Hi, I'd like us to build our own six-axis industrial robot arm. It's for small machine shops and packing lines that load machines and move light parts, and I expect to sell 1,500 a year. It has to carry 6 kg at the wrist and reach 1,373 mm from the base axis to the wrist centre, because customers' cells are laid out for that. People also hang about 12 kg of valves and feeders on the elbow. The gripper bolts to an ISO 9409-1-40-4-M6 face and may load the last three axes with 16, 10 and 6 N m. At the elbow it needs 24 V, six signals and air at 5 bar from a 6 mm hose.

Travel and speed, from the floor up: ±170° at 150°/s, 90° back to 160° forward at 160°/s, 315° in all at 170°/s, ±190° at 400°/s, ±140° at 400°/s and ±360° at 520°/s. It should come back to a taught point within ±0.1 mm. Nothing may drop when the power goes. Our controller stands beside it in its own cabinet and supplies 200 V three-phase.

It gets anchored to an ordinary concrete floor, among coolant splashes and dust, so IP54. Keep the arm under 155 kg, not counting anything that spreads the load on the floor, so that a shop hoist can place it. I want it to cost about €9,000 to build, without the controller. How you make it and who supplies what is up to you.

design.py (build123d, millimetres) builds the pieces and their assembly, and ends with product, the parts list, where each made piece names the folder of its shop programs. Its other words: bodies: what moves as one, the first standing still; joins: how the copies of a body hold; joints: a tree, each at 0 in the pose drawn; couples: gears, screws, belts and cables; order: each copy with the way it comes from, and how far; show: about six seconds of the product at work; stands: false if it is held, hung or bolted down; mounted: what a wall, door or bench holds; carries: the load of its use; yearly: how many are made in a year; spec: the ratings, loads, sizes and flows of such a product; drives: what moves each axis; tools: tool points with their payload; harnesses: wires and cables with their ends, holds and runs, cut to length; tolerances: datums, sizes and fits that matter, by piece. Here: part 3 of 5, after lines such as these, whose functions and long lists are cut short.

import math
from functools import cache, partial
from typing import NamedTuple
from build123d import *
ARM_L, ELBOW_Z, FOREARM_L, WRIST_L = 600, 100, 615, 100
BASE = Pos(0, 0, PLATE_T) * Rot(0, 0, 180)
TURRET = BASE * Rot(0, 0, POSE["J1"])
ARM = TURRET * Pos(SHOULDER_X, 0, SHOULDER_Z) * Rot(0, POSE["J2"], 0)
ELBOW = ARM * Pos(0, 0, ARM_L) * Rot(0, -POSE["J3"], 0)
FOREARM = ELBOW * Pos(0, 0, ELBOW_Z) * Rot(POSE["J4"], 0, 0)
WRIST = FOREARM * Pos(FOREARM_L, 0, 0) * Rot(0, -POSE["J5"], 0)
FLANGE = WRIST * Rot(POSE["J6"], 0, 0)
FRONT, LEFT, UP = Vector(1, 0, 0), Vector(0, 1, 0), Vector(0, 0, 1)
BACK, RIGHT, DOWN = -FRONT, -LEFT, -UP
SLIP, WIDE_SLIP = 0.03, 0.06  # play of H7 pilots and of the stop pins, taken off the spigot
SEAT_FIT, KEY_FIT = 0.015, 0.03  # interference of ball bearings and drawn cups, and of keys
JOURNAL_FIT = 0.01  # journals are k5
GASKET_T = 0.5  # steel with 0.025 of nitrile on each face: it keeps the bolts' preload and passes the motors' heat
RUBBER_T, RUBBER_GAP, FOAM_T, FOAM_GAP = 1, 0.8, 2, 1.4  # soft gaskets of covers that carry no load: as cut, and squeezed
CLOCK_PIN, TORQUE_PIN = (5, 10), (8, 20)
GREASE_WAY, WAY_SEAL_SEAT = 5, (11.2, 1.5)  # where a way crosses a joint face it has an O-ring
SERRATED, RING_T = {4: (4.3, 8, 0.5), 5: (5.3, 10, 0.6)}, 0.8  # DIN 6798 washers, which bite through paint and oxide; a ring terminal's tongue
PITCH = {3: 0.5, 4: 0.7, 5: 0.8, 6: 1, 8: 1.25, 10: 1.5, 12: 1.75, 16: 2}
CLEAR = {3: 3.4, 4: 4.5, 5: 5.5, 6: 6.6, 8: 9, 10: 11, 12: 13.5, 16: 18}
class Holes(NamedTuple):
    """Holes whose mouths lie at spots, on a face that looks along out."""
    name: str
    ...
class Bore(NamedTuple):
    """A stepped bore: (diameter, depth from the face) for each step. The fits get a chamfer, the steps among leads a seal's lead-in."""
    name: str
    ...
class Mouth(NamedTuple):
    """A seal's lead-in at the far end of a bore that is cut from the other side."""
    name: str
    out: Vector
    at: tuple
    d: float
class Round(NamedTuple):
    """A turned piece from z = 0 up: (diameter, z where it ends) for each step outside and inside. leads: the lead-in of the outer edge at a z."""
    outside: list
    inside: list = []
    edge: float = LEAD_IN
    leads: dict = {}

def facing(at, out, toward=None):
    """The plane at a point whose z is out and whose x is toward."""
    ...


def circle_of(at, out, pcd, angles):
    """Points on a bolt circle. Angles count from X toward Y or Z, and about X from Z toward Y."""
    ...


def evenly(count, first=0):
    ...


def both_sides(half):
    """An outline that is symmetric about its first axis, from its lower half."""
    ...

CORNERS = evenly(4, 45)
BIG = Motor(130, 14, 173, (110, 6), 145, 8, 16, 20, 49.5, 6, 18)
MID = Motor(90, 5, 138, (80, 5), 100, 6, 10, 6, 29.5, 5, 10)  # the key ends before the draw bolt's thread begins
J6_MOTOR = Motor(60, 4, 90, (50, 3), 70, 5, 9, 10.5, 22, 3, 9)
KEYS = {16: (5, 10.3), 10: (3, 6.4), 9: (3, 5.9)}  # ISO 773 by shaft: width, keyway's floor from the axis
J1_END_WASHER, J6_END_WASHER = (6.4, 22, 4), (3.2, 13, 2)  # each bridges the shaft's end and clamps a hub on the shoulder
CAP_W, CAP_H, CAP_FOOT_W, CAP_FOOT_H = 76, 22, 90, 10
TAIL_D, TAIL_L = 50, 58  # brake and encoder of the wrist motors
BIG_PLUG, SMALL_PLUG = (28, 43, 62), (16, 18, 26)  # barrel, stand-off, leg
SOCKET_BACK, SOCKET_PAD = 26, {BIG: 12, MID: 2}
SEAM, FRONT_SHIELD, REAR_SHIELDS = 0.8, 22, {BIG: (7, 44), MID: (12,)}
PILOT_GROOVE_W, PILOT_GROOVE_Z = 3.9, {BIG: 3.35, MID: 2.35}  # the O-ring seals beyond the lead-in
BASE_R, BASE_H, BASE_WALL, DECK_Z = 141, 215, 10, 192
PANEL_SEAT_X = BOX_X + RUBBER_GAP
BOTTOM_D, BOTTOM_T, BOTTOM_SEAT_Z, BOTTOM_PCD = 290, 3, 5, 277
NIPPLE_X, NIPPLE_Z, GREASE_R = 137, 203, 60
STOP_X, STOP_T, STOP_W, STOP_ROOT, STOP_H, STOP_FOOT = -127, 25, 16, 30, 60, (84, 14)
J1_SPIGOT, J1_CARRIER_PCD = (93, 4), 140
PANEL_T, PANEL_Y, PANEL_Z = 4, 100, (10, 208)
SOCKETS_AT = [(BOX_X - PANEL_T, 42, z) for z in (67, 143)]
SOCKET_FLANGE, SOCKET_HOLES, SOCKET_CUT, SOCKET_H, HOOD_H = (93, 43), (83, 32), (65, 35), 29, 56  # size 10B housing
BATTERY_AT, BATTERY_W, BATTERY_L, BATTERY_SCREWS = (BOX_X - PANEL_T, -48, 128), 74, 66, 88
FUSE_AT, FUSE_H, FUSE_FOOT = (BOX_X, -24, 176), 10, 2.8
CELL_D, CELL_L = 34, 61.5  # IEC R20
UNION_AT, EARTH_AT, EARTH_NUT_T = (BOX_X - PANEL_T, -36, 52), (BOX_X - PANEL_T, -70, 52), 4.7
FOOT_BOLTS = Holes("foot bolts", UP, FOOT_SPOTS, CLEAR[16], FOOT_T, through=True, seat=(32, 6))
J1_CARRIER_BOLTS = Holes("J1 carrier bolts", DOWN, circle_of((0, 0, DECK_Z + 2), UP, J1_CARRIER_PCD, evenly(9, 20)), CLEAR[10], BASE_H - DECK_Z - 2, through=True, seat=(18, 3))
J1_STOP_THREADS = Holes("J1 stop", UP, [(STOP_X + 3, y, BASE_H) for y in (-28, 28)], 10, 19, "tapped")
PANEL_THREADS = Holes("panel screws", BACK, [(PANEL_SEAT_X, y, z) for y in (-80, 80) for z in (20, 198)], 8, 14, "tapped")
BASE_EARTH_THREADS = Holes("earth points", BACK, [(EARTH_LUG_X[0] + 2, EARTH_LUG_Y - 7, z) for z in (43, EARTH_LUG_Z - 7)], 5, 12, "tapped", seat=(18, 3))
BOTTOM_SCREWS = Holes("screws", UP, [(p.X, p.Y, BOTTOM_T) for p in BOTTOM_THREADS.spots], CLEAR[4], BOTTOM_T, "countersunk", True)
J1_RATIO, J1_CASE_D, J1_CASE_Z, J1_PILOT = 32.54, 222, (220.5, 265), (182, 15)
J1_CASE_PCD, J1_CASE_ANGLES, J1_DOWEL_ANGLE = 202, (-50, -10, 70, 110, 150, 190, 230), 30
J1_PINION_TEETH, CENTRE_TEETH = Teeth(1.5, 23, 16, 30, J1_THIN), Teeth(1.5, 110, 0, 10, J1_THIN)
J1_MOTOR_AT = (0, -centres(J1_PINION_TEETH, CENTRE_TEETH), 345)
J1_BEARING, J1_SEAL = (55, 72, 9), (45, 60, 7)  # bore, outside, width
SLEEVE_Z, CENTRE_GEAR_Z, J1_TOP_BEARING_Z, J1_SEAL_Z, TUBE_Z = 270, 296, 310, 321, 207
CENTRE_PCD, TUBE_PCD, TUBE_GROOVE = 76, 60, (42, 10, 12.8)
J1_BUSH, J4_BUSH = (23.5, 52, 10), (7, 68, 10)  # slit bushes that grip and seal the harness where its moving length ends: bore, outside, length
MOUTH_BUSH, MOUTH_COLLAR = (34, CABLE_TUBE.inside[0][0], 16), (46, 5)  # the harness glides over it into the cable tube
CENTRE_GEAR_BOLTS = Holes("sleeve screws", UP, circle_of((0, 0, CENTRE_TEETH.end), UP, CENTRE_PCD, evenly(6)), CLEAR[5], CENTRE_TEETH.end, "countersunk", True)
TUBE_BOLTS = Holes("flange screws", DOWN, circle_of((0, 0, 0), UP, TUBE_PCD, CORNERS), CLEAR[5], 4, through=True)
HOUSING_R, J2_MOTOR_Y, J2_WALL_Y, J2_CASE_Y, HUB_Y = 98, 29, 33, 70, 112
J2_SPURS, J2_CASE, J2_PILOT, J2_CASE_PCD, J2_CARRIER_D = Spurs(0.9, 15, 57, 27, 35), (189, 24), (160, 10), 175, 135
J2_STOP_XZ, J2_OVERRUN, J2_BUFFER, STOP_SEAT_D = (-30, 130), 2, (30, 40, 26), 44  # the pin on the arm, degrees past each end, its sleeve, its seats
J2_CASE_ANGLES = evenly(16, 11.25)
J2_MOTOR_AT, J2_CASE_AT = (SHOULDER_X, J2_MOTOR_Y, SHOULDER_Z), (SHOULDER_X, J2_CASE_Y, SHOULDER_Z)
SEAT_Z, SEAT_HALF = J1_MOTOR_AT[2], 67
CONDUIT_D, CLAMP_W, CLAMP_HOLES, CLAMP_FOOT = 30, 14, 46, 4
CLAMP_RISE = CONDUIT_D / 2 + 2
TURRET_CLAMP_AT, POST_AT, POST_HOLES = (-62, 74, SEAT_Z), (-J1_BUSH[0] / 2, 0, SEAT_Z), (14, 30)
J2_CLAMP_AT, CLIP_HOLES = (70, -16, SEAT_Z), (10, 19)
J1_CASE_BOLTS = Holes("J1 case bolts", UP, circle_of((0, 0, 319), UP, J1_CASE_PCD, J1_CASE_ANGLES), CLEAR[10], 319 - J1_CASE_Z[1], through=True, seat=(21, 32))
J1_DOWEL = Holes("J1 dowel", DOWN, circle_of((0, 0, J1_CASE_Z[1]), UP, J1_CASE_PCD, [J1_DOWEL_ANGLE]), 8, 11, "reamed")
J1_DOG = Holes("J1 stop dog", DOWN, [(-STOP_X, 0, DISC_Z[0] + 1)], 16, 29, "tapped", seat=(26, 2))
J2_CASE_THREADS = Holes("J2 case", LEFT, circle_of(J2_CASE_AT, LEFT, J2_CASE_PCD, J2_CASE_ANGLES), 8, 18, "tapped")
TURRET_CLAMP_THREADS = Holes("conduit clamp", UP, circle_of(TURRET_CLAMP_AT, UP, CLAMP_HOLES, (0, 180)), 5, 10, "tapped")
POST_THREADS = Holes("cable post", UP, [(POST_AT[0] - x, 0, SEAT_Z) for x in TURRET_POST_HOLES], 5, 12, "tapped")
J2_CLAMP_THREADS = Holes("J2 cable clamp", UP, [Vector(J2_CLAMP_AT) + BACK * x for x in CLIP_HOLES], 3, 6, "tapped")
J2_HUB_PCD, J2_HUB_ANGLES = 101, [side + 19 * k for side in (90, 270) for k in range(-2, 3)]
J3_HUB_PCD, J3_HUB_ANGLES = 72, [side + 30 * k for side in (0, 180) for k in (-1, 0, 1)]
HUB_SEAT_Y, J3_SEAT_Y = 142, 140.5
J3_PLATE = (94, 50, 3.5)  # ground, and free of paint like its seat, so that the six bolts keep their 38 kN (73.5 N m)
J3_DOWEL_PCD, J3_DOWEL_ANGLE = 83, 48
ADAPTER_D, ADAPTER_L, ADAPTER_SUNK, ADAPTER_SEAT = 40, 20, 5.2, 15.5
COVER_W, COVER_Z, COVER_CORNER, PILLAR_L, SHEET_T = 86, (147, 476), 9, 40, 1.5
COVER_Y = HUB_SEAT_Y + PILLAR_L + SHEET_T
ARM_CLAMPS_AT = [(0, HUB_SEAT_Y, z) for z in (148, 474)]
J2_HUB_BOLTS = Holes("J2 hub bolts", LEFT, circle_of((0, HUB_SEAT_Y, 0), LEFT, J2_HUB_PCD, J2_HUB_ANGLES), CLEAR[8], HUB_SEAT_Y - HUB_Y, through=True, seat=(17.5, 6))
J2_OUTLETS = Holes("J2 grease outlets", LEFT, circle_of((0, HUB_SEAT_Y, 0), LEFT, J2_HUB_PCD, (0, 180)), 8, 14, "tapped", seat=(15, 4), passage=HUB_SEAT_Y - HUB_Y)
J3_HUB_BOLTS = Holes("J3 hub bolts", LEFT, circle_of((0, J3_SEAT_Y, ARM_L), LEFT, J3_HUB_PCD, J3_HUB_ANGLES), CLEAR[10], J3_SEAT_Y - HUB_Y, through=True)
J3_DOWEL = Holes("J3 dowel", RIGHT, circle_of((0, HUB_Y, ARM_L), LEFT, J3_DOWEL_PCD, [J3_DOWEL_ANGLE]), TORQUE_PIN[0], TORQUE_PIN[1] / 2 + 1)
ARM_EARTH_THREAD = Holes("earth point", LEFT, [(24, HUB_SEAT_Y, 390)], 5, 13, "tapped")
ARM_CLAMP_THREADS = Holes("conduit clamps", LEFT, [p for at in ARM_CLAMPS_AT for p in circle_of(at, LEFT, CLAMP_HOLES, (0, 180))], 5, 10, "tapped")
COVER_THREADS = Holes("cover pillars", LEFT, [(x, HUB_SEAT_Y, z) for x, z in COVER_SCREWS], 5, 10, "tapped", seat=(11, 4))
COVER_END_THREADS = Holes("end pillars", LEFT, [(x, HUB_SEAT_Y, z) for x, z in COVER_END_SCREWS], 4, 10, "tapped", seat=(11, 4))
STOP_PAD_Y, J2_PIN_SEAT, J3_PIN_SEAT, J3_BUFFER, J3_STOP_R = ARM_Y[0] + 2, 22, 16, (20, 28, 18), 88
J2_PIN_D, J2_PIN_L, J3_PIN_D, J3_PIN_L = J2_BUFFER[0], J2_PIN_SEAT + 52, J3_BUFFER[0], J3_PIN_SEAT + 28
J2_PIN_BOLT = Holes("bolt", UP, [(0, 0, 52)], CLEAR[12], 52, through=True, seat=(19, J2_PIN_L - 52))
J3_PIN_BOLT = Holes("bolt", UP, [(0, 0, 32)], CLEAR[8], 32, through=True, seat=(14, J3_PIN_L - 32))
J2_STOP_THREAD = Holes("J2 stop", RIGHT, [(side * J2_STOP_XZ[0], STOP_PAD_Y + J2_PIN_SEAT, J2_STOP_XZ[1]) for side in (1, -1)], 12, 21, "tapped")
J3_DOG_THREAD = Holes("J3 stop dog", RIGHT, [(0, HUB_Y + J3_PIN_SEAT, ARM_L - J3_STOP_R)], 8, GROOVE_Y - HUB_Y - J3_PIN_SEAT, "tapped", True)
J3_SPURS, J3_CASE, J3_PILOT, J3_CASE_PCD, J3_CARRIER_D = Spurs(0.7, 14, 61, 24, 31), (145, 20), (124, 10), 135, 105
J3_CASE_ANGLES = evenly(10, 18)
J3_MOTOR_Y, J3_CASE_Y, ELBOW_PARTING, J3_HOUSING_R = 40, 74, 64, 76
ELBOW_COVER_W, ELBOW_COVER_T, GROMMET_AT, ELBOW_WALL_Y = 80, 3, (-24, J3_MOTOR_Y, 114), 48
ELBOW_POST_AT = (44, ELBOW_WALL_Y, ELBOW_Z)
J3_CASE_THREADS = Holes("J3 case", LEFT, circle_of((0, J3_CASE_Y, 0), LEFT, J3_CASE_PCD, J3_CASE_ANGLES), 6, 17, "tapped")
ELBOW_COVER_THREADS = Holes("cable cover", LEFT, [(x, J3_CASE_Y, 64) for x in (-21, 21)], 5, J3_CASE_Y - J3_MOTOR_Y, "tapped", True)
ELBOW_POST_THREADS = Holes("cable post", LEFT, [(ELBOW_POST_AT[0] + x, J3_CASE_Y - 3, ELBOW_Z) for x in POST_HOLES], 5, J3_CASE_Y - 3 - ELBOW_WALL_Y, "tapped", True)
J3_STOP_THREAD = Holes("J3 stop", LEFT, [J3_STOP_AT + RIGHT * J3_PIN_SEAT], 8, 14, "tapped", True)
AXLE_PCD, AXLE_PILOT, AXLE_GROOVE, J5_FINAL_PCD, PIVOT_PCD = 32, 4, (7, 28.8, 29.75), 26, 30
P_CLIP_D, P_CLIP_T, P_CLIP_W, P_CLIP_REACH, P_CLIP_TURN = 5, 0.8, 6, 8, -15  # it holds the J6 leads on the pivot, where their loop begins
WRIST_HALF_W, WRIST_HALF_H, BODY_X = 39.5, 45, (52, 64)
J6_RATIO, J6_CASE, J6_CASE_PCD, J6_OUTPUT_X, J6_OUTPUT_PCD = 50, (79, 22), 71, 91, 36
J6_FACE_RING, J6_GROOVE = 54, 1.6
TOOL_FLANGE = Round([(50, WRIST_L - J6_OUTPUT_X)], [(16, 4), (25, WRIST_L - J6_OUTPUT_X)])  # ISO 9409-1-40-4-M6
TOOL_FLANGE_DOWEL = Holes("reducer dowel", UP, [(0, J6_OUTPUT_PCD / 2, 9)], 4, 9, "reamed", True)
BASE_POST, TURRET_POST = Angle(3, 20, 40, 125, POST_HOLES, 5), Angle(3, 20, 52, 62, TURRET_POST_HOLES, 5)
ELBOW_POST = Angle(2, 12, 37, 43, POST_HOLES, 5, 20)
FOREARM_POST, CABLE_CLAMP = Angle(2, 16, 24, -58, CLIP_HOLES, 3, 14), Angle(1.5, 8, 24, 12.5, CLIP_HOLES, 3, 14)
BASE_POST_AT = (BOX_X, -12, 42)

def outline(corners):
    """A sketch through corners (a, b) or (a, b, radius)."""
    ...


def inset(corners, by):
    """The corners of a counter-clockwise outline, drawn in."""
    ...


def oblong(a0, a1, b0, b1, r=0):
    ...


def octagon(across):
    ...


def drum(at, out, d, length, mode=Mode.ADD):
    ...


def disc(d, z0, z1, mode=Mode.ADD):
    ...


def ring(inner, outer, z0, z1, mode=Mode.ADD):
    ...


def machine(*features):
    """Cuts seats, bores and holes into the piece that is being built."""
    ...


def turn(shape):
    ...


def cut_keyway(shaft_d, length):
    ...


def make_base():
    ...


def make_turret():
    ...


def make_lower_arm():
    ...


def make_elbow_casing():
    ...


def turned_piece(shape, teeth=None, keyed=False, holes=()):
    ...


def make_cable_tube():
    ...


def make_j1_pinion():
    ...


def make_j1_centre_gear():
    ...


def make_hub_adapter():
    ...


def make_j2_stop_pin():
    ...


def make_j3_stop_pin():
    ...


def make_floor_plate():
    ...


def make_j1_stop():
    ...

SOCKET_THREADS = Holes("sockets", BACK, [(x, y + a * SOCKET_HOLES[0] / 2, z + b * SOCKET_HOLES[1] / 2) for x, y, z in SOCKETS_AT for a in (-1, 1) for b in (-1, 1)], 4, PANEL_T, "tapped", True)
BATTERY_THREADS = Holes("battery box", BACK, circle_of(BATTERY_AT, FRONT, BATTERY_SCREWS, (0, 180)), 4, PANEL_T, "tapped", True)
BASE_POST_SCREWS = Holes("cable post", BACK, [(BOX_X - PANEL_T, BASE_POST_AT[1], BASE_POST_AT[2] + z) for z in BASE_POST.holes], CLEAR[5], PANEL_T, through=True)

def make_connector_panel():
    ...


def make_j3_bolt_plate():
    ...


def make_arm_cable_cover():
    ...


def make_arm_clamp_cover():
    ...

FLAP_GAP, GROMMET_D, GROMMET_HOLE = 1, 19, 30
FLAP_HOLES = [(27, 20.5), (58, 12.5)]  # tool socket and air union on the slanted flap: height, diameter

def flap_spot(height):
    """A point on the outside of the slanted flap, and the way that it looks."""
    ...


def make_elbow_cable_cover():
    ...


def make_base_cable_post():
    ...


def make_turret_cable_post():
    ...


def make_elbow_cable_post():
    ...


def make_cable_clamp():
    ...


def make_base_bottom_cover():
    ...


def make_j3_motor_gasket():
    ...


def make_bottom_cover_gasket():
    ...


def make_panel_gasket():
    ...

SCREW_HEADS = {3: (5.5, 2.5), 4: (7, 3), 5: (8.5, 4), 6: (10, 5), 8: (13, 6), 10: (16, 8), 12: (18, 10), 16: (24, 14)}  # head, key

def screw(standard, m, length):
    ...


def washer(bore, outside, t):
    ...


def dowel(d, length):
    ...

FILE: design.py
def diamond_pin(d, length):
    """Its lower half is pressed in; its upper half has play and is relieved along x, so that it locates only across."""
    with BuildPart() as pin:
        turn(Round([(d - 0.02, length)]))
        extrude(outline([(0.45 * d, 0), (0, 0.7 * d), (-0.45 * d, 0), (0, -0.7 * d)]), length, mode=Mode.INTERSECT)
        turn(Round([(d + SEAT_FIT, length / 2)]))
    return pin.part


def spring_pin(d, length):
    with BuildPart() as pin:
        turn(Round([(d, length)], [(0.6 * d, length)], 0.3))
        extrude(outline(oblong(0, d, -0.4, 0.4)), length, mode=Mode.SUBTRACT)
    return pin.part


def e_clip():
    with BuildPart() as clip:
        ring(AXLE_GROOVE[0], 14, 0, 0.9)
        extrude(outline(oblong(0, 8, -2.9, 2.9)), 1, mode=Mode.SUBTRACT)
    return clip.part


def o_ring(bore, cord):
    with BuildPart() as piece:
        Torus((bore + cord) / 2, cord / 2)
    return piece.part


def lip_seal(bore, outside, width):
    r, big = bore / 2, outside / 2
    wall = (big - r) / 4
    with BuildPart() as seal:
        revolve(Plane.XZ * outline([(r + wall, 0), (big, 0), (big, width), (big - wall, width), (big - wall, wall), (r + 2 * wall, wall),
                                    (r + wall, 0.8 * width), (r, 0.8 * width), (r, 0.6 * width)]), Axis.Z)
    return seal.part


def bearing_ring(size, inner):
    bore, outside, width = size
    race = bore + 0.32 * (outside - bore)
    with BuildPart() as piece:
        if inner:
            ring(bore, race, 0, width)
        else:
            ring(outside - 0.3 * (outside - bore), outside, 0, width)
            ring(race + 0.06, outside - 1, 0.3, width - 0.3)  # balls and cage
    return piece.part


def key_place(motor):
    """Where the key starts along the shaft, and its length."""
    return motor.shoulder + 1, 25 if motor is BIG else 10


def parallel_key(motor, less=0):
    width, floor = KEYS[motor.shaft_d]
    with BuildPart() as key:
        extrude(outline(oblong(floor - 0.2 - width, floor - 0.2, (less - width) / 2, (width - less) / 2)), key_place(motor)[1])
    return key.part


def air_gap(motor):
    """The rotor's magnet drum: diameter, and its two ends."""
    return (0.54 * motor.square, -0.55 * motor.length, -motor.flange_t - 12)


def motor_housing(motor):
    half, bolt_room = motor.square / 2, motor.pcd / 2 - SCREW_HEADS[motor.bolt][0] / 2 - 1.5
    flat = bolt_room * math.sqrt(2) - half
    body = both_sides([(-half, -flat, 3), (-flat, -half, 3), (flat, -half, 3), (half, -flat, 3)])
    drum_d, back, front = air_gap(motor)
    with BuildPart() as housing:
        extrude(outline(oblong(-half, half, -half, half, motor.square / 10)), -motor.flange_t)
        disc(motor.pilot[0] - SLIP, 0, motor.pilot[1])
        if motor in SOCKET_PAD:
            extrude(outline(body), -motor.length)
            for z in (-FRONT_SHIELD, *[shield - motor.length for shield in REAR_SHIELDS[motor]]):  # seams between stator, brake and end shields
                extrude(Plane.XY.offset(z) * (outline(inset(body, -1)) - outline(inset(body, SEAM))), SEAM, mode=Mode.SUBTRACT)
            ring(motor.pilot[0] - 5, motor.pilot[0], PILOT_GROOVE_Z[motor] - PILOT_GROOVE_W / 2, PILOT_GROOVE_Z[motor] + PILOT_GROOVE_W / 2, Mode.SUBTRACT)
            socket = facing((half, 0, SOCKET_BACK - motor.length), FRONT)
            barrel = (BIG_PLUG if motor is BIG else SMALL_PLUG)[0]
            extrude(socket * outline(oblong(*[-barrel / 2 - 3, barrel / 2 + 3] * 2, 3)), SOCKET_PAD[motor])
            drum(socket.origin, FRONT, barrel - 4, SOCKET_PAD[motor] + 7)
        else:
            extrude(outline(body), TAIL_L - motor.length)
            disc(TAIL_D, -motor.length, -10)
        disc(drum_d + 1, back - 2, front + 2, Mode.SUBTRACT)
        disc(drum_d + 1, back - 16, back - 11, Mode.SUBTRACT)  # brake
        disc(motor.shaft_d + 4.06, 6 - motor.length, 10, Mode.SUBTRACT)
        machine(Holes("bolts", UP, circle_of((0, 0, 0), UP, motor.pcd, CORNERS), CLEAR[motor.bolt], motor.flange_t))
    return housing.part


def shaft_thread(motor):
    return Holes("shaft end", UP, [(0, 0, motor.shaft_l)], motor.end_thread, motor.thread_l, "tapped", True)


def motor_rotor(motor):
    drum_d, back, front = air_gap(motor)
    with BuildPart() as rotor:
        disc(motor.shaft_d + 4, 6.1 - motor.length, motor.shoulder)
        disc(drum_d, back, front)
        disc(drum_d - 2, back - 15.9, back - 11.1)
        disc(motor.shaft_d - 0.01, motor.shoulder, motor.shaft_l)
        add(Pos(0, 0, key_place(motor)[0]) * parallel_key(motor, KEY_FIT), mode=Mode.SUBTRACT)
        machine(shaft_thread(motor))
    return rotor.part


def encoder_cap(foot):
    with BuildPart() as cap:
        extrude(octagon(CAP_W), foot + CAP_H)
        fillet(cap.faces().sort_by(Axis.Z)[-1].edges(), 2.5)
        if foot:
            for width, low, high in ((CAP_FOOT_W, 0, 5), (CAP_FOOT_W - 2 * SEAM, 5, 5 + SEAM), (CAP_FOOT_W, 5 + SEAM, foot)):  # the encoder's plate, and the cap's rim on it
                slab(width, width, low, high, 0)
            with GridLocations(CAP_FOOT_W, CAP_FOOT_W, 2, 2):
                Hole(17, foot)
            with Locations((0, 0, foot)), PolarLocations(CAP_W / 2 + 4.5, 4, 45):
                add(screw("ISO4762", 3, foot / 2))
            with Locations((0, 0, foot)), PolarLocations(CAP_W / 2, 4), GridLocations(0, 26, 1, 2):
                Box(5, 1.5, 5, rotation=(0, 45, 0))  # ribs
        drum((CAP_W / 2, 0, foot + CAP_H / 2), FRONT, SMALL_PLUG[0] - 4, 7)
    return cap.part


def angled_plug(size):
    """Its coupling nut stands on z = 0, and the cable leaves toward +x."""
    barrel, rise, leg = size
    with BuildPart() as plug:
        disc(barrel + 3, 0, rise / 2)
        disc(barrel - 2, 0, rise - barrel / 2)
        with BuildSketch(Plane.XY.offset(rise - barrel / 2)):
            Circle(barrel / 2 - 1)
        revolve(axis=Axis((barrel / 2, 0, rise - barrel / 2), LEFT), revolution_arc=90)
        drum((barrel / 2, 0, rise), FRONT, barrel + 1, (leg - barrel / 2) * 0.7)
        drum((barrel / 2, 0, rise), FRONT, 0.6 * barrel, leg - barrel / 2)
        disc(barrel - 4, 0, 8, Mode.SUBTRACT)
    return plug.part


def spur_gears(orbit, d, z0, z1, root):
    """A reducer's three spur gears on their crankshafts, without teeth."""
    for p in circle_of((0, 0, 0), UP, 2 * orbit, evenly(3, 60)):
        drum(p + UP * z0, UP, d, z1 - z0)
        drum(p + UP * min(z0 - 1, root), UP, d / 3, max(z1, root) - min(z0 - 1, root))


J1_CASE_THREADS = Holes("turret", UP, circle_of((0, 0, J1_CASE_Z[1]), UP, J1_CASE_PCD, J1_CASE_ANGLES), 10, 22, "tapped")
J1_CARRIER_THREADS = [Holes("base", DOWN, [(p.X, p.Y, BASE_H) for p in J1_CARRIER_BOLTS.spots], 10, 22, "tapped"),
                      Holes("cable tube", DOWN, circle_of((0, 0, BASE_H - J1_SPIGOT[1]), UP, TUBE_PCD, CORNERS), 5, 11, "tapped")]

def j1_reducer_case():
    low, high = J1_CASE_Z
    with BuildPart() as case:
        ring(176.1, J1_CASE_D, low, high)
        chamfer(case.edges().filter_by(GeomType.CIRCLE).group_by(SortBy.RADIUS)[-1], 1)
        ring(168.1, J1_PILOT[0] - SLIP, 236, high + J1_PILOT[1])
        ring(160.1, 170, 236, 258)  # pin ring between the main bearings
        ring(J1_PILOT[0] - 5, J1_PILOT[0], high + 4, high + 8, Mode.SUBTRACT)
        machine(J1_CASE_THREADS, J1_DOWEL._replace(out=UP, depth=10))
    return case.part


def j1_reducer_carrier():
    with BuildPart() as carrier:
        disc(J1_SPIGOT[0] - SLIP, BASE_H - J1_SPIGOT[1], BASE_H)
        disc(176, BASE_H, 235.95)
        disc(160, 235, 260)
        disc(168, 258.05, 279)
        spur_gears(57, 48, 281, 289, 279)
        disc(J1_SEAL[0], 200, 240, Mode.SUBTRACT)
        disc(62, 240, 280, Mode.SUBTRACT)
        ring(J1_BEARING[0] + 0.06, J1_BEARING[1], SLEEVE_Z, SLEEVE_Z + J1_BEARING[2] - 0.1)  # lower bearing of the input sleeve
        ring(159, 167, BASE_H, BASE_H + 2.4, Mode.SUBTRACT)
        machine(*J1_CARRIER_THREADS, Holes("grease way", DOWN, [(GREASE_R, 0, BASE_H)], GREASE_WAY, 64), Mouth("tube seat", DOWN, (0, 0, BASE_H - J1_SPIGOT[1]), J1_SEAL[0]))
    return carrier.part


SLEEVE_THREADS = Holes("centre gear", UP, circle_of((0, 0, CENTRE_GEAR_Z), UP, CENTRE_PCD, evenly(6)), 5, 6, "tapped", True)


def j1_reducer_sleeve():
    with BuildPart() as sleeve:
        ring(48, J1_BEARING[0] + JOURNAL_FIT, SLEEVE_Z, J1_TOP_BEARING_Z + J1_BEARING[2])
        ring(50, 60, 279, 282)
        ring(50, 65, 281, 291)
        ring(50, 88, 290, CENTRE_GEAR_Z)
        machine(SLEEVE_THREADS)
    return sleeve.part


def cycloid_case(flange, pilot, pcd, angles, bolt, carrier_d, cord):
    d, t = flange
    with BuildPart() as case:
        ring(carrier_d + 0.1, d, 0, t)
        chamfer(case.edges().filter_by(GeomType.CIRCLE).group_by(SortBy.RADIUS)[-1], 0.6)
        ring(carrier_d + 0.1, pilot[0] - SLIP, -pilot[1], 0)
        ring(carrier_d + 0.1, pilot[0] - 3, t, t + 14)
        ring(carrier_d - 9.9, carrier_d + 2, 2, t - 2)  # pin ring between the main bearings
        ring(pilot[0] - round(1.65 * cord), pilot[0], -7, -3, Mode.SUBTRACT)
        machine(Holes("bolts", DOWN, circle_of((0, 0, 0), UP, pcd, angles), CLEAR[bolt], t))
    return case.part


J2_CARRIER_THREADS = Holes("arm", UP, circle_of((0, 0, HUB_Y - J2_CASE_Y), UP, J2_HUB_PCD, J2_HUB_ANGLES), 8, 18, "tapped")
J3_CARRIER_THREADS = Holes("arm", UP, circle_of((0, 0, HUB_Y - J3_CASE_Y), UP, J3_HUB_PCD, J3_HUB_ANGLES), 10, 16, "tapped")
J2_FACE_RING, J3_FACE_RING, J2_INPUT_D, J3_INPUT_D = 120, 96, 26, 18
J2_CARRIER_OUTLETS = Holes("grease outlets", UP, circle_of((0, 0, HUB_Y - J2_CASE_Y), UP, J2_HUB_PCD, (0, 180)), GREASE_WAY, HUB_Y - J2_CASE_Y - J2_SPURS.end)
J3_CARRIER_DOWEL = Holes("dowel", UP, circle_of((0, 0, HUB_Y - J3_CASE_Y), UP, J3_DOWEL_PCD, [-J3_DOWEL_ANGLE]), TORQUE_PIN[0], TORQUE_PIN[1] / 2)


def cycloid_carrier(d, case_t, threads, input_d, spurs, cranks, face_ring, holes):
    """Its two spur wheels, drawn without teeth, lie between the groups of bolts at the far end from the motor."""
    face, wheel_d = threads.spots[0].Z, spurs.module * spurs.wheel
    with BuildPart() as carrier:
        disc(d, -8, face)
        ring(d - 10, d + 1, 1.95, case_t - 1.95, Mode.SUBTRACT)
        ring(face_ring - 1, face_ring + 6, face - 2, face, Mode.SUBTRACT)
        machine(threads, holes, Bore("input", UP, (0, 0, face), [(ADAPTER_D, ADAPTER_SUNK), (input_d + 1, face + 8)]))
        machine(Holes("grease ways", DOWN, circle_of((0, 0, -8), UP, 0.75 * d, cranks), 8, spurs.start + 8))  # the gaps round discs and crank bearings
        for p in circle_of((0, 0, spurs.start), UP, spurs.module * (spurs.pinion + spurs.wheel), cranks):
            drum(p + DOWN, UP, wheel_d + 3, spurs.end - spurs.start + 2, Mode.SUBTRACT)
            drum(p + DOWN, UP, wheel_d / 3, spurs.end - spurs.start + 2)
            drum(p, UP, wheel_d - 0.5, spurs.end - spurs.start)
    return carrier.part


def input_gear(motor, d, spurs, length):
    """A socket on the motor's shaft, and a stem through the reducer whose end is the pinion."""
    bore = motor.shaft_l - motor.shoulder + 0.5
    with BuildPart() as gear:
        turn(Round([(d, bore + 5), (0.7 * d, length - 14), (spurs.module * spurs.pinion - 0.5, length)], [(CLEAR[motor.end_thread], length)], 0.2))
        disc(motor.shaft_d, 0, bore, Mode.SUBTRACT)
        cut_keyway(motor.shaft_d, bore)
    return gear.part


J6_OUTPUT_THREADS = Holes("tool flange", UP, circle_of((0, 0, J6_OUTPUT_X - BODY_X[1]), UP, J6_OUTPUT_PCD, evenly(8, 22.5)), 3, 7, "tapped")


def strain_wave_case():
    d, t = J6_CASE
    with BuildPart() as case:
        disc(d, 0, t)
        ring(d - 2, d + 1, 9, 10, Mode.SUBTRACT)
        disc(62, t, t + 4)
        disc(J6_MOTOR.pilot[0] - SLIP, -3, 0)
        disc(42.6, -3, 16, Mode.SUBTRACT)
        disc(50.1, 15.9, 27, Mode.SUBTRACT)
        disc(56.1, 17.95, 23.05, Mode.SUBTRACT)  # crossed rollers
        ring(J6_FACE_RING - 0.8, J6_FACE_RING + 4.8, 0, J6_GROOVE, Mode.SUBTRACT)
        machine(Holes("bolts", DOWN, circle_of((0, 0, 0), UP, J6_CASE_PCD, evenly(6)), CLEAR[4], t))
    return case.part


def strain_wave_output():
    face = J6_OUTPUT_X - BODY_X[1]
    with BuildPart() as output:
        ring(41.1, 42.5, 1, 17)  # flexible spline
        disc(50, 16, face)
        disc(56, 18, 23)
        disc(TOOL_FLANGE.inside[0][0] - SLIP, face, face + 3)
        machine(J6_OUTPUT_THREADS, TOOL_FLANGE_DOWEL._replace(spots=[(x, y, face) for x, y, _ in TOOL_FLANGE_DOWEL.spots], depth=6))
    return output.part


def wave_generator():
    with BuildPart() as generator:
        ring(J6_MOTOR.shaft_d, 18, 0, 12)
        ring(16, 41, 3.5, 10.5)
        cut_keyway(J6_MOTOR.shaft_d, 12)
    return generator.part


def hexagon(across, z0, z1):
    with BuildSketch(Plane.XY.offset(z0)) as sketch:
        RegularPolygon(across / 2, 6, major_radius=False)
    extrude(sketch.sketch, z1 - z0)


def nut(m, across, height):
    with BuildPart() as piece:
        hexagon(across, 0, height)
        disc(m, 0, height, Mode.SUBTRACT)
    return piece.part


def grease_nipple():
    with BuildPart() as nipple:
        revolve(Plane.XZ * outline([(0, -6), (4, -6), (4, 6), (2.3, 9), (2.3, 11), (3.6, 13.5, 2), (2, 16), (0, 16)]), Axis.Z)
        hexagon(10, 0, 5)
        disc(2, -6, 16, Mode.SUBTRACT)
    return nipple.part


def pillar(m):
    with BuildPart() as piece:
        hexagon(m + 3, 0, PILLAR_L)
        disc(m, -8, 0)
        disc(m, PILLAR_L - 12, PILLAR_L, Mode.SUBTRACT)
    return piece.part


def conduit_clamp():
    """A hinged holder, shut: the conduit runs along y."""
    r, half = CLAMP_RISE, CLAMP_HOLES / 2 + 6
    with BuildPart() as clamp:
        extrude(Plane.XZ * outline([(-half, 0), (half, 0), (half, CLAMP_FOOT), (r, CLAMP_FOOT), (r, 2 * r, r), (-r, 2 * r, r), (-r, CLAMP_FOOT), (-half, CLAMP_FOOT)]), CLAMP_W / 2, both=True)
        drum((0, -CLAMP_W, r), LEFT, CONDUIT_D, 2 * CLAMP_W, Mode.SUBTRACT)
        machine(Holes("screws", DOWN, circle_of((0, 0, 0), UP, CLAMP_HOLES, (0, 180)), CLEAR[5], CLAMP_FOOT))
    return clamp.part


def grommet():
    with BuildPart() as piece:
        ring(GROMMET_D, GROMMET_HOLE + 4, -ELBOW_COVER_T - 3, 3)
        ring(GROMMET_HOLE, GROMMET_HOLE + 5, -ELBOW_COVER_T, 0, Mode.SUBTRACT)
    return piece.part


def cable_bush(bore, outside, length, *collar):
    return turned_piece(Round([*collar, (outside, length)], [(bore, length)], 1 if collar else 1.5))


def mouth_bush():
    (bore, outside, length), (collar_d, collar_l) = MOUTH_BUSH, MOUTH_COLLAR
    with BuildPart() as bush:
        revolve(Plane.XZ * outline([(bore / 2, 0, 4.5), (collar_d / 2, 0, 1), (collar_d / 2, collar_l), (outside / 2, collar_l), (outside / 2, length), (bore / 2, length, 1.5)]), Axis.Z)
    return bush.part


def p_clip():
    """Its screw stands on the origin, and the leads run along y."""
    r, half = P_CLIP_D / 2 + P_CLIP_T, P_CLIP_W / 2
    with BuildPart() as clip:
        extrude(outline([(-half, -half, 2), (P_CLIP_REACH, -half), (P_CLIP_REACH, half), (-half, half, 2)]), 2 * P_CLIP_T)
        drum((P_CLIP_REACH, -half, r), LEFT, 2 * r, P_CLIP_W)
        drum((P_CLIP_REACH, -half, r), LEFT, P_CLIP_D, P_CLIP_W, Mode.SUBTRACT)
        disc(CLEAR[3], 0, r, Mode.SUBTRACT)
    return clip.part


def slab(a, b, z0, z1, r, mode=Mode.ADD):
    extrude(Plane.XY.offset(z0) * outline(oblong(-a / 2, a / 2, -b / 2, b / 2, r)), z1 - z0, mode=mode)


def panel_socket():
    with BuildPart() as socket:
        slab(*SOCKET_FLANGE, 0, 4, 4)
        slab(73, 43, 4, SOCKET_H, 5)
        slab(SOCKET_CUT[0] - 2, SOCKET_CUT[1] - 2, -10, 0, 2)
        slab(63, 33, SOCKET_H - 12, SOCKET_H, 3, Mode.SUBTRACT)
        for side in (-1, 1):  # locking lever
            extrude(Plane.XZ.offset(side * 21.5) * outline(oblong(-26, 26, 14, SOCKET_H + 12, 5)), side * 1)
        drum((0, -30, SOCKET_H + 6), LEFT, 6.4, 60, Mode.SUBTRACT)
        machine(Holes("screws", DOWN, [(a * SOCKET_HOLES[0] / 2, b * SOCKET_HOLES[1] / 2, 0) for a in (-1, 1) for b in (-1, 1)], CLEAR[4], 4))
    return socket.part


def cable_hood():
    with BuildPart() as hood:
        slab(73, 43, 0, HOOD_H, 5)
        fillet(hood.faces().sort_by(Axis.Z)[-1].edges(), 4)
        slab(63, 33, -12, 0, 3)
        drum((0, -22, 6), LEFT, 6, 44)  # pegs for the lever
        hexagon(27, HOOD_H, HOOD_H + 8)
        disc(25, HOOD_H + 8, HOOD_H + 24)
    return hood.part


CELL_SPOTS = circle_of((0, 0, 0), UP, (CELL_D + 1) * math.sqrt(2), CORNERS)
BATTERY_CAP_THREAD = Holes("cap", UP, [(0, 0, 4)], 4, 12, "tapped")


def battery_box():
    with BuildPart() as box:
        slab(BATTERY_SCREWS + 12, BATTERY_W + 6, 0, 4, 6)
        slab(BATTERY_W, BATTERY_W, 4 - BATTERY_L, 0, 6)
        machine(Holes("cells", UP, [p + UP * 4 for p in CELL_SPOTS], CELL_D + 0.4, CELL_L), BATTERY_CAP_THREAD,
                Holes("screws", UP, circle_of((0, 0, 4), UP, BATTERY_SCREWS, (0, 180)), CLEAR[4], 4, "countersunk"))
    return box.part


def battery_cap():
    with BuildPart() as cap:
        slab(BATTERY_W + 2, BATTERY_W + 2, 0, 8, 6)
        fillet(cap.faces().sort_by(Axis.Z)[-1].edges(), 2)
        disc(CLEAR[4], 0, 8, Mode.SUBTRACT)
    return cap.part


def fuse_block():
    with BuildPart() as block:
        slab(28, 10, 0, FUSE_H, 1)
        machine(Holes("screw", UP, [(0, 0, FUSE_FOOT)], CLEAR[3], FUSE_FOOT, seat=(6.5, FUSE_H - FUSE_FOOT)))
    return block.part


def bulkhead(thread, across, head_d, head_l, passage=0):
    """An air union or a round socket: its collar stands on z = 0, its thread points to -z."""
    with BuildPart() as piece:
        hexagon(across, 0, 4)
        disc(head_d, 4, head_l)
        disc(thread, -10, 0)
        disc(head_d - 6, head_l - 8, head_l, Mode.SUBTRACT)
        if passage:
            disc(passage, -10, head_l, Mode.SUBTRACT)
    return piece.part


# ================================================================ the pieces and their places
LINKS = {"base": BASE, "turret": TURRET, "lower arm": ARM, "elbow": ELBOW, "forearm": FOREARM, "wrist": WRIST, "flange": FLANGE}
YELLOW, BLACK, RED = "#f0d616 paint", "black paint", "#c8202a plastic"
CAST_ALLOY, GEAR_STEEL, SHAFT_STEEL, SHEET_STEEL = "aluminium A356", "case-hardening steel 16MnCr5", "steel C45", "steel DC01"
GASKET_STEEL = "stainless steel 304"
SPECS, SHAPES, PLACES, JOINS = {}, {}, {}, []


def on(link, at=(0, 0, 0), out=UP, toward=None, body=None):
    """A copy's body and place: its z looks along out and its x along toward, in the link's frame."""
    return body or link, LINKS[link] * facing(at, out, toward).location


def beside(place, z=0, body=None, turn=0):
    """A place further along the same axis."""
    return body or place[0], place[1] * Pos(0, 0, z) * Rot(0, 0, turn)


def over(place, holes, lift=0):
    """A place over each hole of a piece."""
    return [(place[0], place[1] * facing(Vector(p) + holes.out * lift, holes.out).location) for p in holes.spots]


def made(name, make, material, finish, *places):
    SPECS[name] = {"folder": make.__name__.removeprefix("make_"), "material": material, "finish": finish}
    SHAPES[name], PLACES[name] = make, list(places)


def bought(name, what, shape, places, **words):
    SPECS[name], SHAPES[name], PLACES[name] = {"bought": what, **words}, shape, list(places)


def screws(name, m, length, places, standard="ISO4762"):
    bought(name, f"{standard} M{m}x{length}", partial(screw, standard, m, length), places, finish="blackened steel")


def thread(male, d, start, end, pitch=None):
    return {"male": male, "d": d, "pitch": pitch or PITCH[d], "from": list(start), "to": list(end)}


def tapped(*groups):
    return [thread(False, h.d, p, Vector(p) - h.out * h.depth) for h in groups for p in h.spots]


def every(*names):
    return [f"{name}-{k + 1}" for name in names for k in range(len(PLACES[name]))]


def join(how, *pairs):
    JOINS.extend([*(n if n[-1].isdigit() and "-" in n else n + "-1" for n in pair), how] for pair in pairs)


def bearings(name, what, size, grams, *seats):
    """seats: the outer ring's place, its housing (None where it floats), the inner ring's body and its shaft."""
    for part, inner in (("outer", False), ("inner", True)):
        bought(f"{name} {part} ring", what, partial(bearing_ring, size, inner), [beside(s[0], body=s[2] if inner else None) for s in seats],
               finish="steel", grams=round(grams * (0.35 if inner else 0.65)))
        join("press", *[(f"{name} {part} ring-{k + 1}", s[3] if inner else s[1]) for k, s in enumerate(seats) if inner or s[1]])


def lip_seals(name, size, *seats):
    bought(name, "radial shaft seal {}x{}x{} NBR".format(*size), partial(lip_seal, *size), [s[0] for s in seats], finish="black rubber", material="rubber NBR")
    join("press", *[(f"{name}-{k + 1}", s[1]) for k, s in enumerate(seats)])  # the seal's oversize isn't drawn


def o_rings(name, bore, cord, *places):
    bought(name, f"ORING {bore}x{cord}", partial(o_ring, bore, cord), places, finish="black rubber", material="rubber NBR")


def serrated_washers(name, m, places):
    """Returns the places of what is screwed down on them."""
    bought(name, f"serrated lock washer DIN 6798 A {SERRATED[m][0]}", partial(washer, *SERRATED[m]), places, finish="zinc steel", material="spring steel")  # drawn flat
    return [beside(place, SERRATED[m][2]) for place in places]


def torque_pin(name, place, pressed_in):
    bought(name, "slotted spring pin ISO 8752 {}x{}".format(*TORQUE_PIN), partial(spring_pin, *TORQUE_PIN), [beside(place, -TORQUE_PIN[1] / 2)], finish="blackened steel", material="spring steel")
    join("press", (name, pressed_in))


def bushes(name, size, *seats):
    bought(name, "split rubber cable sealing bush {}x{}x{}".format(*size), partial(cable_bush, *size), [s[0] for s in seats], finish="black rubber", material="rubber NBR")
    join("press", *[(f"{name}-{k + 1}", s[1]) for k, s in enumerate(seats)])


def buffer(name, size, pin, place, length):
    bought(name, "polyurethane buffer sleeve {}x{}x{}, 90 Shore A".format(*size), partial(washer, *size), [beside(place, length - size[2])], finish="black rubber", material="TPU")
    join("glue", (name, pin))


def locating_pins(name, link, holes, housing):
    """A round and a diamond pin, half sunk in a housing."""
    (first, second), size = [Vector(p) - holes.out * holes.depth for p in holes.spots], (holes.d, 2 * holes.depth)
    bought(f"{name} dowel", "ISO2338 {}x{}".format(*size), partial(dowel, *size), [on(link, first, holes.out)])
    bought(f"{name} diamond pin", "hardened diamond locating pin {}x{}".format(*size), partial(diamond_pin, *size), [on(link, second, holes.out, first - second)],
           finish="steel", material="tool steel O1")
    join("press", (f"{name} dowel", housing), (f"{name} diamond pin", housing))  # the dowel is m6 in H7, drawn size on size


def mesh(driver, driven, teeth, out):
    """The x of two wheels in mesh: a tooth of the driver and a gap of the driven wheel look at each other."""
    way = Vector(driven) - Vector(driver)
    way = (way - out * way.dot(out)).normalized()
    return way, (-way).rotate(Axis((0, 0, 0), out), 180 / teeth.count)


PLUG_PLACES = {}


def servo(axis, motor, rating, grams, link, at, out, sockets, keyway=None, bolts=CORNERS, bolt_l=12, legs=None):
    """A servo motor with its rotor, key and bolts, and on the larger ones the encoder and both plugs."""
    what = f"AC servo motor {rating}, with shaft seal and absolute encoder"
    seat, rotor = on(link, at, out, sockets), on(link, at, out, keyway or sockets, f"{axis} rotor")
    bought(f"{axis} motor", what, partial(motor_housing, motor), [seat], finish=BLACK, grams=round(0.78 * grams))
    bought(f"{axis} motor rotor", what, partial(motor_rotor, motor), [rotor], finish="steel", grams=round(0.22 * grams), threads=tapped(shaft_thread(motor)))
    start, length = key_place(motor)
    width = KEYS[motor.shaft_d][0]
    bought(f"{axis} key", f"parallel key DIN 6885 B {width}x{width}x{length}", partial(parallel_key, motor), [beside(rotor, start)], finish="steel", material=SHAFT_STEEL)
    join("press", (f"{axis} key", f"{axis} motor rotor"))
    screws(f"{axis} motor bolt, thread lock", motor.bolt, bolt_l, [on(link, p - out * motor.flange_t, -out) for p in circle_of(at, out, motor.pcd, bolts)])
    if motor in SOCKET_PAD:
        foot, size = (CAP_FOOT_H, BIG_PLUG) if motor is BIG else (0, SMALL_PLUG)
        pad, back = motor.square / 2 + SOCKET_PAD[motor], motor.length - SOCKET_BACK
        SPECS[f"{axis} motor"]["threads"] = [thread(True, size[0] - 4, (pad, 0, -back), (pad + 7, 0, -back), 1)]
        bought(f"{axis} encoder", what, partial(encoder_cap, foot), [on(link, Vector(at) - out * motor.length, -out, sockets)], finish=RED, grams=180,
               threads=[thread(True, SMALL_PLUG[0] - 4, (CAP_W / 2, 0, foot + CAP_H / 2), (CAP_W / 2 + 7, 0, foot + CAP_H / 2), 1)])
        for kind, plug, reach, behind, leg in (("power", size, pad, back, legs[0]), ("encoder", SMALL_PLUG, CAP_W / 2, motor.length + foot + CAP_H / 2, legs[1])):
            place = on(link, Vector(at) + sockets * reach - out * behind, sockets, leg)
            bought(f"{axis} {kind} plug", f"angled round plug {'M23' if plug is BIG_PLUG else 'M12'} with coupling nut", partial(angled_plug, plug), [place],
                   finish="dark grey paint", grams=120 if plug is BIG_PLUG else 25, threads=[thread(False, plug[0] - 4, (0, 0, 0), (0, 0, 8), 1)])
            PLUG_PLACES[axis, kind] = place[1] * facing((plug[2], 0, plug[1]), FRONT).location
    if motor in SOCKET_PAD and axis != "J3":
        o_rings(f"{axis} motor O-ring", motor.pilot[0] - 5, 3, beside(seat, PILOT_GROOVE_Z[motor]))
    return rotor


base, turret, lower_arm, elbow, forearm, wrist, flange = map(on, LINKS)

# ---- floor plate, base and connector panel
made("Floor plate", make_floor_plate, "mild steel S235", "#1d1e20 paint", base)
made("Base", make_base, "cast iron", YELLOW, base)
bottom = on("base", (0, 0, BOTTOM_SEAT_Z), DOWN)
made("Bottom cover gasket", make_bottom_cover_gasket, "rubber NBR", "black rubber", bottom)
made("Base bottom cover", make_base_bottom_cover, SHEET_STEEL, "zinc steel", beside(bottom, RUBBER_GAP))
screws("Bottom cover screw, thread lock", 4, 12, over(beside(bottom, RUBBER_GAP), BOTTOM_SCREWS), "ISO10642")
bought("Foot washer", "ISO7089 M16", partial(washer, 17, 30, 3), over(base, FOOT_BOLTS), finish="blackened steel")
screws("Foot bolt", 16, 35, over(base, FOOT_BOLTS, 3))
made("J1 stop", make_j1_stop, "mild steel S235", YELLOW, on("base", (STOP_X - STOP_T / 2, 0, BASE_H), FRONT, UP))
screws("J1 stop bolt", 10, 30, over(base, J1_STOP_THREADS, STOP_FOOT[1]))
made("Connector panel", make_connector_panel, SHEET_STEEL, YELLOW, base)
made("Panel gasket", make_panel_gasket, "rubber NBR", "black rubber", on("base", (PANEL_SEAT_X - RUBBER_T, 0, 0), FRONT, LEFT))
screws("Panel screw", PANEL_THREADS.d, 16, over(base, PANEL_THREADS, PANEL_T + RUBBER_GAP))
made("Base cable post", make_base_cable_post, SHEET_STEEL, "zinc steel", on("base", BASE_POST_AT, FRONT, DOWN))
screws("Base post screw", 5, 12, over(base, BASE_POST_SCREWS))
bought("Base post nut", "ISO4032 M5", partial(nut, 5, 8, 4.7), [on("base", Vector(p) + FRONT * (PANEL_T + BASE_POST.t), FRONT) for p in BASE_POST_SCREWS.spots])
sockets = [on("base", at, BACK, LEFT) for at in SOCKETS_AT]
bought("Panel socket", "heavy-duty connector housing 10B with insert and locking lever", panel_socket, sockets, finish="grey paint", grams=180)
screws("Socket screw", 4, 8, over(base, SOCKET_THREADS, 4))
bought("Cable hood", "heavy-duty connector hood 10B with insert and gland", cable_hood, [beside(s, SOCKET_H) for s in sockets], finish="grey paint", grams=220)
join("snap", *zip(every("Panel socket"), every("Cable hood")))  # a lever swings over the hood's pegs; it is drawn shut, as part of the socket
battery = on("base", BATTERY_AT, BACK)
bought("Battery box", "panel battery holder for four D cells, with cap", battery_box, [battery], finish="black plastic", grams=110, threads=tapped(BATTERY_CAP_THREAD))
bought("Battery cap", "cap of the battery holder, with contacts", battery_cap, [beside(battery, 4)], finish="black plastic", grams=35)
bought("Encoder cell", "alkaline cell D (LR20) 1.5 V", partial(dowel, CELL_D, CELL_L), over(battery, Holes("cells", UP, CELL_SPOTS, CELL_D, CELL_L), 4 - CELL_L), finish="steel", grams=140)
screws("Battery box screw", 4, 8, over(base, BATTERY_THREADS, 4), "ISO10642")
screws("Battery cap screw", 4, 16, [beside(battery, 12)])
fuse = on("base", FUSE_AT, FRONT, LEFT)
bought("Battery fuse", "resettable fuse 0.5 A on a tag block", fuse_block, [fuse], finish="black plastic", grams=4)
screws("Fuse screw", 3, 6, [beside(fuse, FUSE_FOOT)])
screws("Earth stud", 5, 20, [on("base", EARTH_AT, BACK)])
panel_earth, *frame_earths = serrated_washers("Earth washer", 5, [on("base", Vector(EARTH_AT) + FRONT * PANEL_T, FRONT), *over(base, BASE_EARTH_THREADS), *over(lower_arm, ARM_EARTH_THREAD)])
bought("Earth nut", "ISO4032 M5", partial(nut, 5, 8, EARTH_NUT_T), [beside(panel_earth, x) for x in (0, EARTH_NUT_T + RING_T)])
screws("Earth screw", 5, 12, [beside(place, RING_T) for place in frame_earths])

# ---- J1
J1_REDUCER = "hollow cycloidal reducer RV-50C, 32.54:1, 490 N m, with main bearings, lip seal and input sleeve"
j1_pinion_x, centre_x = mesh(J1_MOTOR_AT, (0, 0, 0), CENTRE_TEETH, UP)
centre = on("turret", toward=centre_x, body="J1 centre gear")
bought("J1 reducer carrier", J1_REDUCER, j1_reducer_carrier, [base], finish="blackened steel", grams=9200, threads=tapped(*J1_CARRIER_THREADS))
bought("J1 reducer case", J1_REDUCER, j1_reducer_case, [turret], finish=BLACK, grams=5400, threads=tapped(J1_CASE_THREADS))
bought("J1 reducer input sleeve", J1_REDUCER, j1_reducer_sleeve, [centre], finish="steel", grams=460, threads=tapped(SLEEVE_THREADS))
screws("J1 carrier bolt", 10, 40, over(base, J1_CARRIER_BOLTS))
o_rings("J1 carrier O-ring", 160, 3, beside(base, BASE_H + 1.2))
o_rings("Grease way O-ring", 7, 2, on("base", (GREASE_R, 0, BASE_H - WAY_SEAL_SEAT[1] / 2)), *[on("lower arm", (x, HUB_Y + WAY_SEAL_SEAT[1] / 2, z), LEFT) for x, _, z in J2_OUTLETS.spots])
o_rings("J1 case O-ring", J1_PILOT[0] - 5, 3, beside(turret, J1_CASE_Z[1] + 6))
tube = beside(base, TUBE_Z)
made("Cable tube", make_cable_tube, SHAFT_STEEL, "steel", tube)
o_rings("Cable tube O-ring", TUBE_GROOVE[0], 2, beside(tube, sum(TUBE_GROOVE[1:]) / 2))
screws("Cable tube screw", 5, 12, over(tube, TUBE_BOLTS))
bought("Cable tube bush", "slit nylon edge bush {}x{}x{}".format(*MOUTH_BUSH), mouth_bush, [beside(tube, -MOUTH_COLLAR[1])], finish="black plastic", material="PA6")
join("press", ("Cable tube bush", "Cable tube"))  # its oversize isn't drawn
made("J1 centre gear", make_j1_centre_gear, GEAR_STEEL, "steel", beside(centre, CENTRE_GEAR_Z))
screws("Centre gear screw, thread lock", 5, 16, over(beside(centre, CENTRE_GEAR_Z), CENTRE_GEAR_BOLTS), "ISO10642")
bearings("Centre gear bearing", "ball bearing 6811, 55x72x9", J1_BEARING, 83, (beside(turret, J1_TOP_BEARING_Z), "Turret", "J1 centre gear", "J1 reducer input sleeve"))
made("Turret", make_turret, CAST_ALLOY, YELLOW, turret)
lip_seals("J1 lip seal", J1_SEAL, (on("turret", (0, 0, J1_SEAL_Z + J1_SEAL[2]), DOWN), "Turret"))
bushes("J1 sealing bush", J1_BUSH, (beside(turret, SEAT_Z - J1_BUSH[2]), "Turret"))
bought("J1 case washer", "ISO7089 M10", partial(washer, 10.5, 20, 2), over(turret, J1_CASE_BOLTS), finish="blackened steel")
screws("J1 case bolt", 10, 70, over(turret, J1_CASE_BOLTS, 2))
torque_pin("J1 dowel", over(turret, J1_DOWEL)[0], "J1 reducer case")
screws("J1 stop dog", 16, 25, over(turret, J1_DOG))
j1_rotor = servo("J1", BIG, "4 N m 4500 rpm 1.0 kW 200 V, brake 8 N m", 9600, "turret", J1_MOTOR_AT, DOWN, BACK, j1_pinion_x, bolt_l=25, legs=(DOWN, LEFT))
made("J1 pinion", make_j1_pinion, GEAR_STEEL, "steel", beside(j1_rotor, BIG.shoulder))
j1_shaft_end = beside(j1_rotor, BIG.shoulder + J1_PINION_TEETH.end)
bought("Shaft end washer", "hardened washer {}x{}x{}, 45 HRC".format(*J1_END_WASHER), partial(washer, *J1_END_WASHER), [j1_shaft_end], finish="steel", material=SHAFT_STEEL)
screws("Shaft end screw, thread lock", 6, 20, [beside(j1_shaft_end, J1_END_WASHER[2])], "ISO7380")
made("Turret cable post", make_turret_cable_post, SHEET_STEEL, YELLOW, on("turret", POST_AT))
screws("Turret post screw", 5, 12, over(turret, POST_THREADS, TURRET_POST.t))
made("J2 cable clamp", make_cable_clamp, SHEET_STEEL, "zinc steel", on("turret", J2_CLAMP_AT))
screws("J2 clamp screw", 3, 6, over(turret, J2_CLAMP_THREADS, CABLE_CLAMP.t))

# ---- J2 and lower arm
J2_REDUCER = "cycloidal reducer RV-80N, spur stage and output holes to order, 153:1, 784 N m, with main bearings, lip seal and input gear"
J2_INPUT_L = J2_CASE_Y + J2_SPURS.end - J2_MOTOR_Y - BIG.shoulder
j2_case = on("turret", J2_CASE_AT, LEFT)
j2_carrier = on("lower arm", (0, J2_CASE_Y, 0), LEFT)
j2_rotor = servo("J2", BIG, "4 N m 4500 rpm 1.0 kW 200 V, brake 8 N m", 9600, "turret", J2_MOTOR_AT, LEFT, DOWN, bolt_l=25, legs=(LEFT, BACK))
bought("J2 reducer case", J2_REDUCER, partial(cycloid_case, J2_CASE, J2_PILOT, J2_CASE_PCD, J2_CASE_ANGLES, 8, J2_CARRIER_D, 3), [j2_case], finish=BLACK, grams=3600)
bought("J2 reducer carrier", J2_REDUCER, partial(cycloid_carrier, J2_CARRIER_D, J2_CASE[1], J2_CARRIER_THREADS, J2_INPUT_D, J2_SPURS, (0, 180), J2_FACE_RING, J2_CARRIER_OUTLETS), [j2_carrier],
       finish="blackened steel", grams=5700, threads=tapped(J2_CARRIER_THREADS))

bought("J2 input gear", J2_REDUCER, partial(input_gear, BIG, J2_INPUT_D, J2_SPURS, J2_INPUT_L), [beside(j2_rotor, BIG.shoulder)], finish="steel", grams=120)
screws("J2 input gear bolt, thread lock", 6, 40, [beside(j2_rotor, BIG.shoulder + J2_INPUT_L)])
screws("J2 case bolt, thread lock", 8, 40, over(turret, J2_CASE_THREADS, J2_CASE[1]))
o_rings("J2 case O-ring", J2_PILOT[0] - 5, 3, beside(j2_case, -5))
o_rings("J2 carrier O-ring", J2_FACE_RING, 2.5, on("lower arm", (0, HUB_Y - 1, 0), LEFT))
made("Lower arm", make_lower_arm, CAST_ALLOY, YELLOW, lower_arm)
made("Hub adapter", make_hub_adapter, SHAFT_STEEL, "steel", *[on("lower arm", (0, HUB_Y - ADAPTER_SUNK, z), LEFT) for z in (0, ARM_L)])
o_rings("Hub adapter O-ring", ADAPTER_D, 2.5, *[on("lower arm", (0, HUB_Y + 1, z), LEFT) for z in (0, ARM_L)])
bought("J2 hub washer", "ISO7089 M8", partial(washer, 8.4, 16, 1.6), over(lower_arm, J2_HUB_BOLTS), finish="blackened steel")
screws("J2 hub bolt", 8, 45, over(lower_arm, J2_HUB_BOLTS, 1.6))
j2_stop = over(lower_arm, J2_STOP_THREAD)[0]
made("J2 stop pin", make_j2_stop_pin, SHAFT_STEEL, "blackened steel", j2_stop)
screws("J2 stop bolt", 12, 70, over(j2_stop, J2_PIN_BOLT))
buffer("J2 stop buffer", J2_BUFFER, "J2 stop pin", j2_stop, J2_PIN_L)
j3_stops = over(lower_arm, J3_DOG_THREAD) + over(elbow, J3_STOP_THREAD)
made("J3 stop pin", make_j3_stop_pin, SHAFT_STEEL, "blackened steel", *j3_stops)
screws("J3 stop bolt", 8, 45, [bolt for p in j3_stops for bolt in over(p, J3_PIN_BOLT)])
buffer("J3 stop buffer", J3_BUFFER, "J3 stop pin-2", j3_stops[1], J3_PIN_L)
clamps = [on("turret", TURRET_CLAMP_AT)] + [on("lower arm", at, LEFT) for at in ARM_CLAMPS_AT]
bought("Conduit clamp", f"hinged conduit clip {CONDUIT_D} mm", conduit_clamp, clamps, finish="blackened steel", grams=35)
screws("Conduit clamp screw", 5, 12, over(turret, TURRET_CLAMP_THREADS, CLAMP_FOOT) + over(lower_arm, ARM_CLAMP_THREADS, CLAMP_FOOT))
for pillar_name, feet, pillar_grams in (("Cover pillar", COVER_THREADS, 17), ("Cover end pillar", COVER_END_THREADS, 13)):
    bought(pillar_name, f"hexagon spacer M{feet.d} x {PILLAR_L}, male and female", partial(pillar, feet.d), over(lower_arm, feet), finish="zinc steel", grams=pillar_grams,
           threads=[thread(True, feet.d, (0, 0, 0), (0, 0, -8)), thread(False, feet.d, (0, 0, PILLAR_L), (0, 0, PILLAR_L - 12))])
made("Arm cable cover", make_arm_cable_cover, SHEET_STEEL, YELLOW, on("lower arm", (0, COVER_Y, 0), RIGHT))
made("Arm clamp cover", make_arm_clamp_cover, SHEET_STEEL, YELLOW, on("lower arm", (0, COVER_Y, 0), RIGHT))
screws("Arm cover screw", 5, 10, serrated_washers("Arm cover washer", 5, over(lower_arm, COVER_THREADS, PILLAR_L + SHEET_T)))
screws("Arm cover end screw", 4, 10, serrated_washers("Arm cover end washer", 4, over(lower_arm, COVER_END_THREADS, PILLAR_L + SHEET_T)))

# ---- J3 and elbow
J3_REDUCER = "cycloidal reducer RV-20E, spur stage and dowel hole to order, 175.3:1, 167 N m, with main bearings, lip seal and input gear"
MID_RATING = "1 N m 5000 rpm 0.5 kW 200 V, brake 3 N m"
J3_INPUT_L = J3_CASE_Y + J3_SPURS.end - J3_MOTOR_Y + GASKET_T - MID.shoulder
j3_case = on("elbow", (0, J3_CASE_Y, 0), LEFT)
j3_rotor = servo("J3", MID, MID_RATING, 3600, "elbow", (0, J3_MOTOR_Y - GASKET_T, 0), LEFT, BACK, bolt_l=14, legs=(UP, UP))
made("Elbow casing", make_elbow_casing, CAST_ALLOY, YELLOW, elbow)
made("J3 motor gasket", make_j3_motor_gasket, GASKET_STEEL, BLACK, on("elbow", (0, J3_MOTOR_Y, 0), RIGHT))
bought("J3 reducer case", J3_REDUCER, partial(cycloid_case, J3_CASE, J3_PILOT, J3_CASE_PCD, J3_CASE_ANGLES, 6, J3_CARRIER_D, 2.5), [j3_case], finish=BLACK, grams=1800)
bought("J3 reducer carrier", J3_REDUCER, partial(cycloid_carrier, J3_CARRIER_D, J3_CASE[1], J3_CARRIER_THREADS, J3_INPUT_D, J3_SPURS, (90, 270), J3_FACE_RING, J3_CARRIER_DOWEL),
       [on("lower arm", (0, J3_CASE_Y, ARM_L), LEFT)], finish="blackened steel", grams=2900, threads=tapped(J3_CARRIER_THREADS))
bought("J3 input gear", J3_REDUCER, partial(input_gear, MID, J3_INPUT_D, J3_SPURS, J3_INPUT_L), [beside(j3_rotor, MID.shoulder)], finish="steel", grams=60)
screws("J3 input gear bolt, thread lock", 5, 45, [beside(j3_rotor, MID.shoulder + J3_INPUT_L)])
screws("J3 case bolt, thread lock", 6, 35, over(elbow, J3_CASE_THREADS, J3_CASE[1]))
o_rings("J3 case O-ring", J3_PILOT[0] - 4, 2.5, beside(j3_case, -5))
o_rings("J3 carrier O-ring", J3_FACE_RING, 2.5, on("lower arm", (0, HUB_Y - 1, ARM_L), LEFT))
made("J3 bolt plate", make_j3_bolt_plate, SHAFT_STEEL, "yellow zinc steel", on("lower arm", (0, J3_SEAT_Y, ARM_L), LEFT))
screws("J3 hub bolt, thread lock", 10, 45, over(lower_arm, J3_HUB_BOLTS, J3_PLATE[2]))
torque_pin("J3 dowel", over(lower_arm, J3_DOWEL)[0], "J3 reducer carrier")
made("Elbow cable post", make_elbow_cable_post, SHEET_STEEL, "zinc steel", on("elbow", ELBOW_POST_AT, RIGHT, BACK))
screws("Elbow post screw", 5, 12, [on("elbow", (x, ELBOW_WALL_Y - ELBOW_POST.t, z), RIGHT) for x, _, z in ELBOW_POST_THREADS.spots])
elbow_cover = on("elbow", (0, J3_MOTOR_Y, 0), RIGHT)
made("Elbow cable cover", make_elbow_cable_cover, SHEET_STEEL, YELLOW, elbow_cover)
screws("Elbow cover screw", 5, 12, serrated_washers("Elbow cover washer", 5, [on("elbow", (x, J3_MOTOR_Y - ELBOW_COVER_T, z), RIGHT) for x, _, z in ELBOW_COVER_THREADS.spots]))
bought("Harness grommet", f"split rubber grommet {GROMMET_D} mm", grommet, [on("elbow", GROMMET_AT, LEFT)], finish="black rubber", material="rubber NBR")
tool_socket, elbow_union = [("elbow", elbow_cover[1] * facing(*flap_spot(height), UP).location) for height, _ in FLAP_HOLES]
unions = [on("base", UNION_AT, BACK), elbow_union]
bought("Air union", "bulkhead push-in union for 6 mm hose", partial(bulkhead, 12, 17, 12, 16, 4), unions, finish="nickel", grams=22, threads=[thread(True, 12, (0, 0, 0), (0, 0, -10), 1)])
